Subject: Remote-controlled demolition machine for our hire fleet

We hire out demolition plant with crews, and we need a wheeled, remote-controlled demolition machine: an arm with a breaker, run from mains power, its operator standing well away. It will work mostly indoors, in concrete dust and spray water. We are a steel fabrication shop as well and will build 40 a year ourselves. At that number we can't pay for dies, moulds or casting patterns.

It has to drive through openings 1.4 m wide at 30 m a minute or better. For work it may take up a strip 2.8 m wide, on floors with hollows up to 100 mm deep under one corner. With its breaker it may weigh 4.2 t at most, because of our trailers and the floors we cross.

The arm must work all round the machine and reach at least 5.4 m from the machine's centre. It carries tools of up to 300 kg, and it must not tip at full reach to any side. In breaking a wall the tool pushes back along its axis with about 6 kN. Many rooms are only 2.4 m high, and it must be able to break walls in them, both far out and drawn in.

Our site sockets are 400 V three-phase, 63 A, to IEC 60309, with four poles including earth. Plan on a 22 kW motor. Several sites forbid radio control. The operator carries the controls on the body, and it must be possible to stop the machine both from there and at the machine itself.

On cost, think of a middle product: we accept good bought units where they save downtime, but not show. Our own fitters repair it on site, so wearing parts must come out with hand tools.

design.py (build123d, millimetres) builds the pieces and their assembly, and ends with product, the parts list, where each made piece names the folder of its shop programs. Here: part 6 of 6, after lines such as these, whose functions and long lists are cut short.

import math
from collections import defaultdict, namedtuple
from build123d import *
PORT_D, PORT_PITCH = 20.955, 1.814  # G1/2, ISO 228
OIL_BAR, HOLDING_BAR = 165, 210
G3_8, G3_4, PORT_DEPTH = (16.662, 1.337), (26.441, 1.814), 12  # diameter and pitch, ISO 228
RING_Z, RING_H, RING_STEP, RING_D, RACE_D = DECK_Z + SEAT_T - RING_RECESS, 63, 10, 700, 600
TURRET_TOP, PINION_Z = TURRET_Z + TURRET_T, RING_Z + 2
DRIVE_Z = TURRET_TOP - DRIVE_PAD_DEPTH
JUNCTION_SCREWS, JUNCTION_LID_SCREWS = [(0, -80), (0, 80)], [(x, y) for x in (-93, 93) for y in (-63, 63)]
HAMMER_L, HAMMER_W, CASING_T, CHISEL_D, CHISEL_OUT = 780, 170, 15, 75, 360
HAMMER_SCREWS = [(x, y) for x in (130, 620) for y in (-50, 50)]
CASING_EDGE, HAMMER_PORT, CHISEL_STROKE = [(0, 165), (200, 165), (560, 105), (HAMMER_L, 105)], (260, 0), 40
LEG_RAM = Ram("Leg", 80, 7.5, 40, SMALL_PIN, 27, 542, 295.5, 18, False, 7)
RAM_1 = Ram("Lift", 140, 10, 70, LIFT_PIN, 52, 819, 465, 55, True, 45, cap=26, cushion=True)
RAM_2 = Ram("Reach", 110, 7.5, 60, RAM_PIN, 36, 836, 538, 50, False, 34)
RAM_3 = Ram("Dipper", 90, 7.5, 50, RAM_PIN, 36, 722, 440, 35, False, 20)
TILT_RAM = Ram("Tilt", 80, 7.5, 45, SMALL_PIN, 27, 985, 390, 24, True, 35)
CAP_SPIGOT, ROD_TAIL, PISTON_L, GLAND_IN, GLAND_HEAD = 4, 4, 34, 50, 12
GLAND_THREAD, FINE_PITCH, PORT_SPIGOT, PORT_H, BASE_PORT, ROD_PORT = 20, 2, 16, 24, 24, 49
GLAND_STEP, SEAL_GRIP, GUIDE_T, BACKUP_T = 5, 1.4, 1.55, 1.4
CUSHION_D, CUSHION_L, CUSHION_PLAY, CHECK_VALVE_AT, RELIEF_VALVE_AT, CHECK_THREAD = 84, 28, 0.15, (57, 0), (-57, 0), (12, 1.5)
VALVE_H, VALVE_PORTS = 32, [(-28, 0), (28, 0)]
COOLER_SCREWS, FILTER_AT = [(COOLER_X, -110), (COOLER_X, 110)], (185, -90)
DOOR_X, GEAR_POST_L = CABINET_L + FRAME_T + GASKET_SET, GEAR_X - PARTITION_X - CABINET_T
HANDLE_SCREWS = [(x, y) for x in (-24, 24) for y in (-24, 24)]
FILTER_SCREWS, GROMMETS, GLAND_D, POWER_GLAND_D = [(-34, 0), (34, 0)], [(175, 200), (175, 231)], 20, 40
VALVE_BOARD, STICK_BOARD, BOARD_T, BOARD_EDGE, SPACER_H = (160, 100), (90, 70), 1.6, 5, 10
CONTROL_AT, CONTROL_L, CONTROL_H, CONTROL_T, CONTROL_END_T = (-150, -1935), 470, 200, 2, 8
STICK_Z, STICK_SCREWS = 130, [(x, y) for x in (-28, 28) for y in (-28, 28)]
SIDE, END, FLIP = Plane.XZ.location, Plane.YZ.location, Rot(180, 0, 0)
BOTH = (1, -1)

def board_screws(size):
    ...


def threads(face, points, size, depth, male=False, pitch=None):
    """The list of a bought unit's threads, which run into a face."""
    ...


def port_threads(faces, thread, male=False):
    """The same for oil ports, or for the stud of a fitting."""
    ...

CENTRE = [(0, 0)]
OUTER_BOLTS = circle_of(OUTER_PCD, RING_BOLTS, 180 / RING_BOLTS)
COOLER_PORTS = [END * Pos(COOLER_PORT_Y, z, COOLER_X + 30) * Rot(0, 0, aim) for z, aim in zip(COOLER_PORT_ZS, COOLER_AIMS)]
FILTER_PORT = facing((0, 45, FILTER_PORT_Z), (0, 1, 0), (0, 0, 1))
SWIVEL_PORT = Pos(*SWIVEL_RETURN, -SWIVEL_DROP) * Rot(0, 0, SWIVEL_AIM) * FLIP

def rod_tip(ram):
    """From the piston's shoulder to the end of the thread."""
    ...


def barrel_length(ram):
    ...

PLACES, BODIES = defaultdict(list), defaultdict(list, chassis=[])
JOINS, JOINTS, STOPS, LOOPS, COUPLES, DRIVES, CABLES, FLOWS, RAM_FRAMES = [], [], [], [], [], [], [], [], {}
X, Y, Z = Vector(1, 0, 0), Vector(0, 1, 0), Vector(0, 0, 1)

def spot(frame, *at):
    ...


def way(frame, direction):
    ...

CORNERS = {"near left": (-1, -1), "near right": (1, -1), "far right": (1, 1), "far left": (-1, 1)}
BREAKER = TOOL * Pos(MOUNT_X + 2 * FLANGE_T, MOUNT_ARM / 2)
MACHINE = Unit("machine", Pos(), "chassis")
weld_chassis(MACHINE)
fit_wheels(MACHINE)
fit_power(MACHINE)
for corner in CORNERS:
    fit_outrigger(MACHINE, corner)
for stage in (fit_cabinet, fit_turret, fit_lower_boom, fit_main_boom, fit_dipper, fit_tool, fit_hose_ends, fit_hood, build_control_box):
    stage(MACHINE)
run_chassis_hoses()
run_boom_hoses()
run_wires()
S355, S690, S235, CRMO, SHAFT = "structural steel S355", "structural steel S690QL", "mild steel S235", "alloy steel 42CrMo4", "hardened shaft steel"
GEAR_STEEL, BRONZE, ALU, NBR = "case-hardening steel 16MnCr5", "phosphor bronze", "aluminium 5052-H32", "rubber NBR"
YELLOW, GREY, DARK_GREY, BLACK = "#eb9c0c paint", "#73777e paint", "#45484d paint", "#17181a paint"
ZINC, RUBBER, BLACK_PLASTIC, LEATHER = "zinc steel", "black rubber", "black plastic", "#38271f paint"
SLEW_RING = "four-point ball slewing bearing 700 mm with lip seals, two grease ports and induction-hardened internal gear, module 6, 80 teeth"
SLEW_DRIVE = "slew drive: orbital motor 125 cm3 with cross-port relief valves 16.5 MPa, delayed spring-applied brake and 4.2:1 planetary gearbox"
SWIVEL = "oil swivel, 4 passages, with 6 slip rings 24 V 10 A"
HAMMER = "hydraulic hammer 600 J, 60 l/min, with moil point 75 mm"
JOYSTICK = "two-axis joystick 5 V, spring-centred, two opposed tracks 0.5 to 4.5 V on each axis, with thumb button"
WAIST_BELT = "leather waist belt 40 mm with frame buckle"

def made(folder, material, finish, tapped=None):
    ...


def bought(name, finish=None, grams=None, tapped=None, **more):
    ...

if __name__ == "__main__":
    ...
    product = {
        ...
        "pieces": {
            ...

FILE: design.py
            "Long ram pin": made("long_ram_pin", SHAFT, "steel"),
            "Lift pin": made("lift_pin", SHAFT, "steel"),
            "Anchor pin": made("anchor_pin", SHAFT, "steel"),
            "Belly pin": made("belly_pin", SHAFT, "steel"),
            "Dipper pin": made("dipper_pin", SHAFT, "steel"),
            "Horn pin": made("horn_pin", SHAFT, "steel"),
            "Tool pin": made("tool_pin", SHAFT, "steel"),
            "Bracket pin": made("bracket_pin", CRMO, ZINC),
            "Leg pin": made("leg_pin", CRMO, YELLOW),
            "Hinge pin": made("hinge_pin", CRMO, ZINC),
            "Kingpin": made("kingpin", CRMO, "blackened steel"),
            "Main bush": made("main_bush", BRONZE, "bronze"),
            "Small bush": made("small_bush", BRONZE, "bronze"),
            "Small eye bush": made("small_eye_bush", BRONZE, "bronze"),
            "Large eye bush": made("large_eye_bush", BRONZE, "bronze"),
            "Lift eye bush": made("lift_eye_bush", BRONZE, "bronze"),
            "Pivot shim": bought("pack of hardened pivot shims 60 x 90, 3 thick in steps of 0.5", "steel", 82),
            "Kingpin shim": bought("pack of hardened pivot shims 40 x 70, 3 thick in steps of 0.5", "steel", 60),
            "Small shim": bought("pack of hardened thrust shims 40 x 70, 3 thick in steps of 0.5", "steel", 60),
            "Clip shim": bought("pack of shim rings DIN 988 40 x 50, 2 thick in steps of 0.5", "steel", 11),
            "Dust seal": bought("pivot dust seal 90 x 104 x 8.5", RUBBER, 24, material=NBR),
            "Main boss": made("main_boss", S355, YELLOW),
            "Tool boss": made("tool_boss", S355, YELLOW),
            "Leg boss": made("leg_boss", S355, YELLOW),
            "Grease nipple": bought("grease nipple DIN 71412 M8", ZINC, 6, threads(Pos(), CENTRE, 8, 8, True)),
            "Small eye": made("small_eye", S355, GREY),
            "Wide eye": made("wide_eye", S355, BLACK),
            "Large eye": made("large_eye", S355, GREY),
            "Lift eye": made("lift_eye", S355, GREY),
            "Piston nut 27": bought("self-locking nut M27 x 2", "blackened steel", 180, threads(Pos(0, 0, 27), CENTRE, 27, 27, False, FINE_PITCH)),
            "O ring 27": bought("ORING 27x2.5"),
            "Piston nut 36": bought("self-locking nut M36 x 2", "blackened steel", 440, threads(Pos(0, 0, 36), CENTRE, 36, 36, False, FINE_PITCH)),
            "O ring 36": bought("ORING 36x2.5"),
            "Piston nut 52": bought("self-locking nut M52 x 2", "blackened steel", 1150, threads(Pos(0, 0, 42), CENTRE, 52, 42, False, FINE_PITCH)),
            "O ring 52": bought("ORING 52x2.5"),
            "Leg barrel": made("leg_barrel", S355, GREY, threads(Pos(0, 0, barrel_length(LEG_RAM)), CENTRE, LEG_RAM.bore + GLAND_STEP, GLAND_THREAD, False, FINE_PITCH)),
            "Leg gland": made("leg_gland", S355, GREY, threads(Pos(0, 0, -4), CENTRE, LEG_RAM.bore + GLAND_STEP, GLAND_THREAD - 4, True, FINE_PITCH)),
            "Leg rod": made("leg_rod", S355, "chrome", threads(Pos(0, 0, 1 - PISTON_L), CENTRE, LEG_RAM.thread, rod_tip(LEG_RAM) + 1 - PISTON_L, True, FINE_PITCH)),
            "Leg pipe": made("leg_pipe", S235, ZINC),
            "Rod seal 40": bought("polyurethane U-cup rod seal 40 x 50 x 7.3, 93 Shore A, 40 MPa", "blue plastic", 8, material="TPU"),
            "Rod guide 40": bought("split rod guide ring 40 x 25 x 1.55, bronze-filled PTFE", "#8a4a3a plastic", 15, material="PTFE", flexible=True),
            "Wiper 40": bought("snap-in rod wiper 40 x 48 x 5/8", RUBBER, 4, material=NBR),
            "Cap 80": made("cap_80", S355, GREY),
            "Piston 80": made("piston_80", S355, "steel"),
            "Piston seal 80": bought("double-acting piston seal 80 x 64.5 x 6.3, hard polyurethane on NBR, 40 MPa", RUBBER, 14, material="TPU"),
            "Guide ring 80": bought("split piston guide ring 80 x 15 x 1.55, bronze-filled PTFE", "#8a4a3a plastic", 17, material="PTFE", flexible=True),
            "O ring 80": bought("ORING 75x3"),
            "Backup ring 80": bought("endless back-up ring 75 x 80 x 1.4, polyurethane 55 Shore D", "white plastic", 3, material="TPU"),
            "Lift barrel": made("lift_barrel", S355, GREY, threads(Pos(0, 0, barrel_length(RAM_1)), CENTRE, RAM_1.bore + GLAND_STEP, GLAND_THREAD, False, FINE_PITCH)),
            "Lift gland": made("lift_gland", S355, GREY, threads(Pos(0, 0, -4), CENTRE, RAM_1.bore + GLAND_STEP, GLAND_THREAD - 4, True, FINE_PITCH)),
            "Lift rod": made("lift_rod", S355, "chrome", threads(Pos(0, 0, 1 - PISTON_L), CENTRE, RAM_1.thread, rod_tip(RAM_1) + 1 - PISTON_L, True, FINE_PITCH)),
            "Lift pipe": made("lift_pipe", S235, ZINC),
            "Rod seal 70": bought("polyurethane U-cup rod seal 70 x 80 x 7.3, 93 Shore A, 40 MPa", "blue plastic", 8, material="TPU"),
            "Rod guide 70": bought("split rod guide ring 70 x 25 x 1.55, bronze-filled PTFE", "#8a4a3a plastic", 26, material="PTFE", flexible=True),
            "Wiper 70": bought("snap-in rod wiper 70 x 78 x 5/8", RUBBER, 4, material=NBR),
            "Cap 140": made("cap_140", S355, GREY),
            "Piston 140": made("piston_140", S355, "steel"),
            "Piston seal 140": bought("double-acting piston seal 140 x 124.5 x 6.3, hard polyurethane on NBR, 40 MPa", RUBBER, 14, material="TPU"),
            "Guide ring 140": bought("split piston guide ring 140 x 15 x 1.55, bronze-filled PTFE", "#8a4a3a plastic", 30, material="PTFE", flexible=True),
            "O ring 140": bought("ORING 135x3"),
            "Backup ring 140": bought("endless back-up ring 135 x 140 x 1.4, polyurethane 55 Shore D", "white plastic", 3, material="TPU"),
            "Reach barrel": made("reach_barrel", S355, GREY, threads(Pos(0, 0, barrel_length(RAM_2)), CENTRE, RAM_2.bore + GLAND_STEP, GLAND_THREAD, False, FINE_PITCH)),
            "Reach gland": made("reach_gland", S355, GREY, threads(Pos(0, 0, -4), CENTRE, RAM_2.bore + GLAND_STEP, GLAND_THREAD - 4, True, FINE_PITCH)),
            "Reach rod": made("reach_rod", S355, "chrome", threads(Pos(0, 0, 1 - PISTON_L), CENTRE, RAM_2.thread, rod_tip(RAM_2) + 1 - PISTON_L, True, FINE_PITCH)),
            "Reach pipe": made("reach_pipe", S235, ZINC),
            "Rod seal 60": bought("polyurethane U-cup rod seal 60 x 70 x 7.3, 93 Shore A, 40 MPa", "blue plastic", 8, material="TPU"),
            "Rod guide 60": bought("split rod guide ring 60 x 25 x 1.55, bronze-filled PTFE", "#8a4a3a plastic", 22, material="PTFE", flexible=True),
            "Wiper 60": bought("snap-in rod wiper 60 x 68 x 5/8", RUBBER, 4, material=NBR),
            "Cap 110": made("cap_110", S355, GREY),
            "Piston 110": made("piston_110", S355, "steel"),
            "Piston seal 110": bought("double-acting piston seal 110 x 94.5 x 6.3, hard polyurethane on NBR, 40 MPa", RUBBER, 14, material="TPU"),
            "Guide ring 110": bought("split piston guide ring 110 x 15 x 1.55, bronze-filled PTFE", "#8a4a3a plastic", 24, material="PTFE", flexible=True),
            "O ring 110": bought("ORING 105x3"),
            "Backup ring 110": bought("endless back-up ring 105 x 110 x 1.4, polyurethane 55 Shore D", "white plastic", 3, material="TPU"),
            "Dipper barrel": made("dipper_barrel", S355, GREY, threads(Pos(0, 0, barrel_length(RAM_3)), CENTRE, RAM_3.bore + GLAND_STEP, GLAND_THREAD, False, FINE_PITCH)),
            "Dipper gland": made("dipper_gland", S355, GREY, threads(Pos(0, 0, -4), CENTRE, RAM_3.bore + GLAND_STEP, GLAND_THREAD - 4, True, FINE_PITCH)),
            "Dipper rod": made("dipper_rod", S355, "chrome", threads(Pos(0, 0, 1 - PISTON_L), CENTRE, RAM_3.thread, rod_tip(RAM_3) + 1 - PISTON_L, True, FINE_PITCH)),
            "Dipper pipe": made("dipper_pipe", S235, ZINC),
            "Rod seal 50": bought("polyurethane U-cup rod seal 50 x 60 x 7.3, 93 Shore A, 40 MPa", "blue plastic", 8, material="TPU"),
            "Rod guide 50": bought("split rod guide ring 50 x 25 x 1.55, bronze-filled PTFE", "#8a4a3a plastic", 19, material="PTFE", flexible=True),
            "Wiper 50": bought("snap-in rod wiper 50 x 58 x 5/8", RUBBER, 4, material=NBR),
            "Cap 90": made("cap_90", S355, GREY),
            "Piston 90": made("piston_90", S355, "steel"),
            "Piston seal 90": bought("double-acting piston seal 90 x 74.5 x 6.3, hard polyurethane on NBR, 40 MPa", RUBBER, 14, material="TPU"),
            "Guide ring 90": bought("split piston guide ring 90 x 15 x 1.55, bronze-filled PTFE", "#8a4a3a plastic", 19, material="PTFE", flexible=True),
            "O ring 90": bought("ORING 85x3"),
            "Backup ring 90": bought("endless back-up ring 85 x 90 x 1.4, polyurethane 55 Shore D", "white plastic", 3, material="TPU"),
            "Tilt barrel": made("tilt_barrel", S355, GREY, threads(Pos(0, 0, barrel_length(TILT_RAM)), CENTRE, TILT_RAM.bore + GLAND_STEP, GLAND_THREAD, False, FINE_PITCH)),
            "Tilt gland": made("tilt_gland", S355, GREY, threads(Pos(0, 0, -4), CENTRE, TILT_RAM.bore + GLAND_STEP, GLAND_THREAD - 4, True, FINE_PITCH)),
            "Tilt rod": made("tilt_rod", S355, "chrome", threads(Pos(0, 0, 1 - PISTON_L), CENTRE, TILT_RAM.thread, rod_tip(TILT_RAM) + 1 - PISTON_L, True, FINE_PITCH)),
            "Tilt pipe": made("tilt_pipe", S235, ZINC),
            "Rod seal 45": bought("polyurethane U-cup rod seal 45 x 55 x 7.3, 93 Shore A, 40 MPa", "blue plastic", 8, material="TPU"),
            "Rod guide 45": bought("split rod guide ring 45 x 25 x 1.55, bronze-filled PTFE", "#8a4a3a plastic", 17, material="PTFE", flexible=True),
            "Wiper 45": bought("snap-in rod wiper 45 x 53 x 5/8", RUBBER, 4, material=NBR),
            "Port boss": made("port_boss", S355, GREY),
            "Check valve": bought("screw-in check valve M12 x 1.5, 35 MPa", "steel", 9, threads(Pos(), CENTRE, CHECK_THREAD[0], 12, True, CHECK_THREAD[1])),
            "Relief valve": bought("screw-in relief valve M12 x 1.5, 35 MPa, set to pass 35 l/min at 16 MPa", "steel", 16, threads(Pos(), CENTRE, CHECK_THREAD[0], 23, True, CHECK_THREAD[1])),
            "Holding valve": bought("double load-holding valve with banjo bolt G1/2, union 16S and two ports G3/8, 25 MPa", ZINC, 1200, threads(Pos(), CENTRE, PORT_D, 11, True, PORT_PITCH) + port_threads([Pos(*at, VALVE_H) for at in VALVE_PORTS], G3_8)),
            "Port elbow": bought("banjo elbow G1/2 with union 16S", ZINC, 150, threads(Pos(), CENTRE, PORT_D, 11, True, PORT_PITCH)),
            "Chassis lug": made("chassis_lug", S355, GREY),
            "Chassis quadrant": made("chassis_quadrant", S355, GREY),
            "Bracket lug": made("bracket_lug", S355, GREY),
            "Bracket arm": made("bracket_arm", S355, GREY),
            "Stop pin": bought("spring pin ISO 8752, 16 x 50", "blackened steel", 45, material="spring steel"),
            "Lock pin": bought("self-locking ball lock pin 25 x 55, hardened", "steel", 420),
            "Bracket cheek": made("bracket_cheek", S355, GREY),
            "Bracket back": made("bracket_back", S355, GREY),
            "Bracket rib": made("bracket_rib", S355, GREY),
            "Ram guard": made("ram_guard", S355, GREY),
            "Lashing eye": made("lashing_eye", S355, GREY),
            "Hinge boss": made("hinge_boss", S355, GREY),
            "Bracket boss": made("bracket_boss", S355, GREY),
            "Leg eye boss": made("leg_eye_boss", S355, YELLOW),
            "Leg cheek": made("leg_cheek", S355, YELLOW),
            "Leg top": made("leg_top", S235, YELLOW),
            "Leg bottom": made("leg_bottom", S235, YELLOW),
            "Foot plate": made("foot_plate", S355, YELLOW),
            "Foot pad": bought("laminated rubber outrigger pad 286 x 326 x 100 with steel inlay", RUBBER, 10500, material="rubber NR"),
            "Slew inner ring": bought(SLEW_RING, "blackened steel", 38000),
            "Slew outer ring": bought(SLEW_RING, "blackened steel", 46000, threads(Pos(0, 0, RING_H + RING_STEP), OUTER_BOLTS, 16, 32)),
            "Slew pinion": made("slew_pinion", GEAR_STEEL, "blackened steel"),
            "Slew drive": bought(SLEW_DRIVE, BLACK, 27000),
            "Slew shaft": bought(SLEW_DRIVE, "steel", 5000, threads(Pos(0, 0, PINION_Z + 1 - DRIVE_Z) * FLIP, CENTRE, 12, 28)),
            "Swivel spindle": bought(SWIVEL, "steel", 11000, port_threads([SWIVEL_PORT], G3_4)),
            "Swivel sleeve": bought(SWIVEL, BLACK, 16000),
            "Swivel seal": bought("V-ring seal VA 110", RUBBER, 28, material=NBR),
            "Fork block": made("fork_block", S235, ZINC),
            "Torque fork": made("torque_fork", S235, ZINC),
            "Turret plate": made("turret_plate", S355, GREY),
            "Drive seat": made("drive_seat", S355, GREY),
            "Ring skirt": made("ring_skirt", S235, DARK_GREY),
            "Turret cheek": made("turret_cheek", S355, GREY),
            "Cheek tie": made("cheek_tie", S355, GREY),
            "Anchor boss": made("anchor_boss", S355, GREY),
            "Hood base": made("hood_base", S235, YELLOW),
            "Counterweight": made("counterweight", S235, YELLOW),
            "Side weight": made("side_weight", S235, YELLOW),
            "Hood back": made("hood_back", S235, YELLOW),
            "Hood left": made("hood_left", S235, YELLOW),
            "Hood right": made("hood_right", S235, YELLOW),
            "Hood top": made("hood_top", S235, YELLOW),
            "Junction box": bought("die-cast box IP66, 200 x 140 x 60, with two cable grommets", "aluminium", 900, threads(Pos(0, 0, 8), board_screws(VALVE_BOARD), 3, 7) + threads(Pos(0, 0, 60), JUNCTION_LID_SCREWS, 4, 12), material="aluminium A380"),
            "Junction lid": bought("gasketed lid for a die-cast box 200 x 140", "aluminium", 230, material="aluminium A380"),
            "Lower boom side": made("lower_boom_side", S690, YELLOW),
            "Lower boom ear": made("lower_boom_ear", S355, YELLOW),
            "Lower boom web": made("lower_boom_web", S355, YELLOW),
            "Lower boom back": made("lower_boom_back", S355, YELLOW),
            "Lower boom front": made("lower_boom_front", S355, YELLOW),
            "Lower boom bulkhead": made("lower_boom_bulkhead", S355, YELLOW),
            "Lower boom boss": made("lower_boom_boss", S355, YELLOW),
            "Lift boss": made("lift_boss", S355, YELLOW),
            "Main boom right": made("main_boom_right", S355, YELLOW),
            "Main boom left": made("main_boom_left", S355, YELLOW),
            "Main boom top": made("main_boom_top", S355, YELLOW),
            "Main boom bottom": made("main_boom_bottom", S355, YELLOW),
            "Boom strap": made("boom_strap", S355, YELLOW),
            "Main boom bulkhead": made("main_boom_bulkhead", S355, YELLOW),
            "Fork web": made("fork_web", S355, YELLOW),
            "Fork ear": made("fork_ear", S355, YELLOW),
            "Belly plate": made("belly_plate", S355, YELLOW),
            "Belly boss": made("belly_boss", S355, YELLOW),
            "Tool pipe": made("tool_pipe", S235, ZINC),
            "Short pipe": made("short_pipe", S235, ZINC),
            "Pipe post": made("pipe_post", S235, YELLOW),
            "Long pipe post": made("long_pipe_post", S235, BLACK),
            "Clamp pad": made("clamp_pad", S235, YELLOW),
            "Hose guide": made("hose_guide", S235, BLACK),
            "Clamp half": bought("pipe clamp half DIN 3015-1, group 3, 22 mm", BLACK_PLASTIC, 20, material="PP"),
            "Hose union": bought("cutting-ring union 22L with G3/4 hose ferrule", ZINC, 420),
            "Quick coupling": bought("flat-face quick coupling G3/4 with cutting ring and 45 degree swept hose end DN19", ZINC, 1200),
            "Dipper side": made("dipper_side", S355, YELLOW),
            "Dipper top": made("dipper_top", S355, YELLOW),
            "Dipper bottom": made("dipper_bottom", S355, YELLOW),
            "Horn plate": made("horn_plate", S355, YELLOW),
            "Horn cap": made("horn_cap", S235, YELLOW),
            "Horn boss": made("horn_boss", S355, YELLOW),
            "Dipper boss": made("dipper_boss", S355, YELLOW),
            "Horn inner boss": made("horn_inner_boss", S355, YELLOW),
            "Rocker tie": made("rocker_tie", S355, BLACK),
            "Push link bar": made("push_link_bar", S355, BLACK),
            "Rocker plate": made("rocker_plate", S355, BLACK),
            "Mount cheek": made("mount_cheek", S355, BLACK),
            "Mount plate": made("mount_plate", S355, BLACK),
            "Breaker head": made("breaker_head", S355, YELLOW),
            "Casing side": made("casing_side", S355, YELLOW),
            "Casing cover": made("casing_cover", S235, YELLOW),
            "Casing shim": made("casing_shim", S235, ZINC),
            "Hammer": bought(HAMMER, BLACK, 175000, [t for s in BOTH for t in threads(Rot(90 - 90 * s, 0, 0) * Pos(0, 0, HAMMER_W / 2), HAMMER_SCREWS, 20, 30)]),
            "Chisel": bought(HAMMER, "blackened steel", 19000),
            "Cabinet arm": made("cabinet_arm", S355, GREY),
            "Cabinet floor": made("cabinet_floor", S235, BLACK),
            "Cabinet wall": made("cabinet_wall", S235, BLACK),
            "Louvre panel": made("louvre_panel", S235, BLACK),
            "Louvre blade": made("louvre_blade", S235, BLACK),
            "Cabinet partition": made("cabinet_partition", S235, BLACK),
            "Cooler baffle": made("cooler_baffle", S235, BLACK),
            "Cabinet rim": made("cabinet_rim", S235, BLACK),
            "Cabinet gasket": made("cabinet_gasket", NBR, RUBBER),
            "Cabinet lid": made("cabinet_lid", S235, BLACK),
            "Door frame": made("door_frame", S235, BLACK),
            "Door gasket": made("door_gasket", NBR, RUBBER),
            "Switchgear door": made("switchgear_door", S235, BLACK),
            "Oil cooler": bought("oil cooler 6 kW with guarded fan 24 V 120 W", BLACK, 9000, threads(FLIP, COOLER_SCREWS, 8, 16) + port_threads(COOLER_PORTS, G3_4), material="aluminium 3003-H14"),
            "Oil filter": bought("return filter 100 l/min, 10 micron, with blockage switch", "aluminium", 2600, threads(FLIP, FILTER_SCREWS, 8, 16) + port_threads([FILTER_PORT, FLIP], G3_4)),
            "Gear post": bought("weld bush M6, 16 x 14, unplated", BLACK, 19, threads(Pos(0, 0, GEAR_POST_L), CENTRE, 6, GEAR_POST_L), material=S235),
            "Gear plate": made("gear_plate", S235, ZINC),
            "Starter": bought("star-delta starter 400 V 22 kW with fuses, overload, phase and thermistor relay, coils 24 V", "light grey plastic", 3600, material="PA6-GF30 V0"),
            "Power supply": bought("power supply 400 V to 24 V 20 A, fused", "aluminium", 1500),
            "Safety relay": bought("two-channel emergency stop relay 24 V 16 A", "yellow plastic", 300, material="PA6 V0"),
            "Isolator": bought("base-mounted three-pole switch-disconnector 400 V 63 A with shrouded terminals, earth terminal and door shaft", "light grey plastic", 420, material="PA6-GF30 V0"),

            "Isolator handle": bought("padlockable door-interlock handle IP65 for a disconnector", "red plastic", 90, threads(FLIP, HANDLE_SCREWS, 4, 8), material="PA6 V0"),
            "Lead socket": bought("panel socket M23, 12 poles, 24 V, with M20 x 1.5 stem", ZINC, 55, threads(Pos(), CENTRE, GLAND_D, 10, True, 1.5) + threads(Pos(0, 0, 22), CENTRE, 23, 14, True, 1)),
            "Lead plug": bought("cable plug M23, 12 poles, 24 V, with cord grip", ZINC, 100, threads(Pos(), CENTRE, 23, 10, False, 1)),
            "Valve board": made("valve_board", "FR4", "green plastic"),
            "Joystick board": made("joystick_board", "FR4", "green plastic"),
            "Board spacer": bought("hexagon spacer M3 x 10, male and female", "brass", 2, threads(Pos(), CENTRE, 3, 3, True) + threads(Pos(0, 0, SPACER_H), CENTRE, 3, 7), material="brass C360"),
            "Cable gland": bought("cable gland M20 x 1.5", BLACK_PLASTIC, 15, threads(Pos(), CENTRE, GLAND_D, 10, True, 1.5), material="PA6"),
            "Power gland": bought("cable gland M40 x 1.5 for 19 to 28 mm", BLACK_PLASTIC, 70, threads(Pos(), CENTRE, POWER_GLAND_D, 10, True, 1.5), material="PA6"),
            "Cable grip": bought("steel mesh strain relief grip for 25 to 30 mm cable, with solid thimble, breaking load 40 kN", "blackened steel", 480),
            "Grommet": bought("sealing grommet IP67, 6 x 14, for 3 mm sheet", RUBBER, 2, material=NBR),
            "Earth lug": bought("earth ring lug M6, 10 mm2, with captive serrated lock washer", "copper", 5, material="copper"),
            "Mains plug": bought("plug IEC 60309, 400 V 63 A, 3P+E", "red plastic", 700, material="PA6 V0"),
            "Control shell": made("control_shell", ALU, "aluminium"),
            "Control end": made("control_end", ALU, "aluminium"),
            "Control lead end": made("control_lead_end", ALU, "aluminium"),
            "Blanking plug": bought("blanking plug M20 x 1.5", "aluminium", 10, threads(Pos(), CENTRE, GLAND_D, CONTROL_END_T, True, 1.5), material="aluminium 6061-T6"),
            "Control rim": made("control_rim", ALU, "aluminium"),
            "Control gasket": made("control_gasket", NBR, RUBBER),
            "Control panel": made("control_panel", ALU, "aluminium"),
            "Control bow": made("control_bow", ALU, "aluminium"),
            "Belt arm": made("belt_arm", ALU, "aluminium"),
            "Bow plate": made("bow_plate", ALU, "aluminium"),
            "Belt": bought(WAIST_BELT, LEATHER, 110, material="leather"),
            "Buckle": bought(WAIST_BELT, ZINC, 22),
            "Strap": bought("leather carrying strap 50 mm", LEATHER, 160, material="leather"),
            "Joystick base": bought(JOYSTICK, BLACK_PLASTIC, 300, threads(Pos(), STICK_SCREWS, 4, 10), material="PA6-GF30"),
            "Joystick lever": bought(JOYSTICK, BLACK_PLASTIC, 150, material="PA6-GF30"),
            "Stop button": bought("emergency stop button 22 mm, two break contacts 24 V", "red plastic", 60, threads(Pos(), CENTRE, 22, 14, True, 1), material="PA6"),
            "Mode switch": bought("mode and start selector 22 mm, 24 V", BLACK_PLASTIC, 50, threads(Pos(), CENTRE, 22, 14, True, 1), material="PA6"),
            "Fault lamp": bought("pilot lamp 22 mm, LED 24 V 0.5 W", "orange plastic", 30, threads(Pos(), CENTRE, 22, 14, True, 1), material="PA6"),
            "Panel nut": bought("ring nut M22 x 1", BLACK_PLASTIC, 3, threads(Pos(0, 0, 6), CENTRE, 22, 6, False, 1), material="PA6"),
            "Nut": bought("ISO7040 M6"),
            "Motor nut": bought("ISO7040 M12"),
            "Bolt M8x16": bought("ISO4017 M8x16", ZINC),
            "Bolt M8x20": bought("ISO4017 M8x20", ZINC),
            "Bolt M10x20": bought("ISO4017 M10x20", ZINC),
            "Bolt M10x25": bought("ISO4017 M10x25", ZINC),
            "Bolt M12x20": bought("ISO4017 M12x20", ZINC),
            "Bolt M12x25": bought("ISO4017 M12x25", ZINC),
            "Bolt M12x35": bought("ISO4017 M12x35", ZINC),
            "Bolt M12x40": bought("ISO4017 M12x40", ZINC),
            "Bolt M16x40": bought("ISO4017 M16x40", ZINC),
            "Bolt M16x50": bought("ISO4017 M16x50", ZINC),
            "Bolt M16x65": bought("ISO4017 M16x65", ZINC),
            "Bolt M20x45": bought("ISO4017 M20x45", ZINC),
            "Button screw M8x12": bought("ISO7380 M8x12", "blackened steel"),
            "Button screw M8x16": bought("ISO7380 M8x16", GREY),
            "Button screw M10x20": bought("ISO7380 M10x20", YELLOW),
            "Cap screw M3x6": bought("ISO4762 M3x6", ZINC),
            "Cap screw M4x10": bought("ISO4762 M4x10", ZINC),
            "Cap screw M4x12": bought("ISO4762 M4x12", ZINC),
            "Cap screw M6x10": bought("ISO4762 M6x10", ZINC),
            "Cap screw M6x12": bought("ISO4762 M6x12", ZINC),
            "Cap screw M6x16": bought("ISO4762 M6x16", ZINC),
            "Cap screw M6x20": bought("ISO4762 M6x20", ZINC),
            "Cap screw M6x45": bought("ISO4762 M6x45", ZINC),
            "Cap screw M12x35": bought("ISO4762 M12x35", ZINC),
            "Cap screw M16x40": bought("ISO4762 M16x40", ZINC),
            "Cap screw M16x55": bought("ISO4762 M16x55", ZINC),
            "Cap screw M16x70": bought("ISO4762 M16x70", ZINC),
        },
        "bodies": BODIES,
        "joins": JOINS,
        "joints": JOINTS,
        "stops": STOPS,
        "loops": LOOPS,
        "couples": COUPLES,
        "drives": DRIVES,  # at their best lever the cylinders lift with 54, 49 and 26 kN m at the booms, 10 at the tool and 16 at each leg
        "tools": [{"on": "Chisel-1", "at": spot(BREAKER, HAMMER_L + CHISEL_OUT, 0), "payload_kg": 40}],
        # Rails. 400 V three-phase, 63 A plug: 4 x 16 mm2 to the lockable isolator and the starter, then 24 A in each of six 6 mm2 cores (with earth and thermistor pair) to the motor.
        # A mesh grip on the chassis takes the trailing cable's pull; the gland only seals, and the earth core is left longest.
        # Earth: from the plug to the terminals of isolator and starter, and by its own leads to motor, gear plate, cabinet and chassis.
        # 24 V 20 A from the power supply: fan 5 A; stop relay; logic of the cabinet board and the control box; behind the stop relay the contactor coils and the valve coils of both boards, 5 A each.
        # Cabinet board: 12 coils of the lower bank (travel, outriggers) by the valve harness. Low or hot oil opens its run relay, which stops the motor; these and a blocked filter light the fault lamp.
        # Turret board, through the slip rings: 12 coils of the upper bank (slew, booms, tilt, breaker). Both boards regulate each spool's current, and ramp it over 0.4 s.
        # Control lead, plugged so that it can be lengthened: 24 V, RS-485, start and two separate stop loops. Either stop button or the control switch drops the stop relay, and with it motor and valves.
        # Joysticks: the two tracks of an axis must each lie within 0.5 to 4.5 V and add up to 5 V, and the left thumb button must be held; else all spools go to neutral, as they do 0.1 s after the bus falls silent.
        # No two sockets of a valve board are alike: supply, coils and slip rings take power plugs of 10, 14 and 4 poles, the lead and the oil switches signal plugs of 10 and 6.
        # 5 V 0.1 A is made on each board. Brakes and load-holding valves open by oil pressure and close without it; there are no encoders.
        # Oil, 16.5 MPa and 66 l/min: tank, pump, lower bank, swivel, upper bank; back by swivel, lower bank, cooler and filter. A flow divider feeds the two wheel motors of each side.
        # Its shuttle sends the higher working pressure to both their brakes, by a hose each; in neutral the travel spools open both lines to the return, and the brakes close.
        # The load signal runs from both banks to the pump's regulator, and the pump's case drains to the tank.
        # The oil turns sharp corners in steel only: banjos on the holding valves, swept ends on pump, swivel, cooler, filter and quick couplings, and a pipe from filter to tank.
        "cables": CABLES,
        "order": MACHINE.steps,
        "show": [
            {"move": {"slew": 110, "boom 1": -63, "boom 2": 15, "boom 3": 15, "tool": -55}, "seconds": 1.6},
            {"move": {"boom 2": 4, "boom 3": 12, "tool": -42}, "seconds": 0.5},
            *[{"move": {"chisel": stroke}, "seconds": 0.1} for stroke in (CHISEL_STROKE, 0) * 4],
            {"move": {"slew": 70, "boom 1": -22, "boom 2": -28, "boom 3": 30, "tool": 20}, "seconds": 1.2},
            *[{"move": {"chisel": stroke}, "seconds": 0.1} for stroke in (CHISEL_STROKE, 0) * 2],
            {"move": {"slew": 0, "boom 1": 0, "boom 2": 0, "boom 3": 0, "tool": 0, "near left swing": 0, "near left leg": 60, **{f"{corner} wheel": 120 for corner in CORNERS}}, "seconds": 1.4},
            {"move": {"near left swing": 0, "near left leg": 0, **{f"{corner} wheel": 180 for corner in CORNERS}}, "seconds": 0.7},
        ],
        "spec": {
            "grams": 3360000,
            "volts": 400,
            "watts": 22000,
            "flows": FLOWS,
            "mates": [["Port boss-1", "G1/2"]],
            "loads": [{"on": "Hammer-1", "newtons": 6000, "way": way(BREAKER, -X)}, *[{"in": f"{ram.name} barrel-1", "bar": HOLDING_BAR} for ram in (LEG_RAM, RAM_1, RAM_2, RAM_3, TILT_RAM)]],
        },
    }
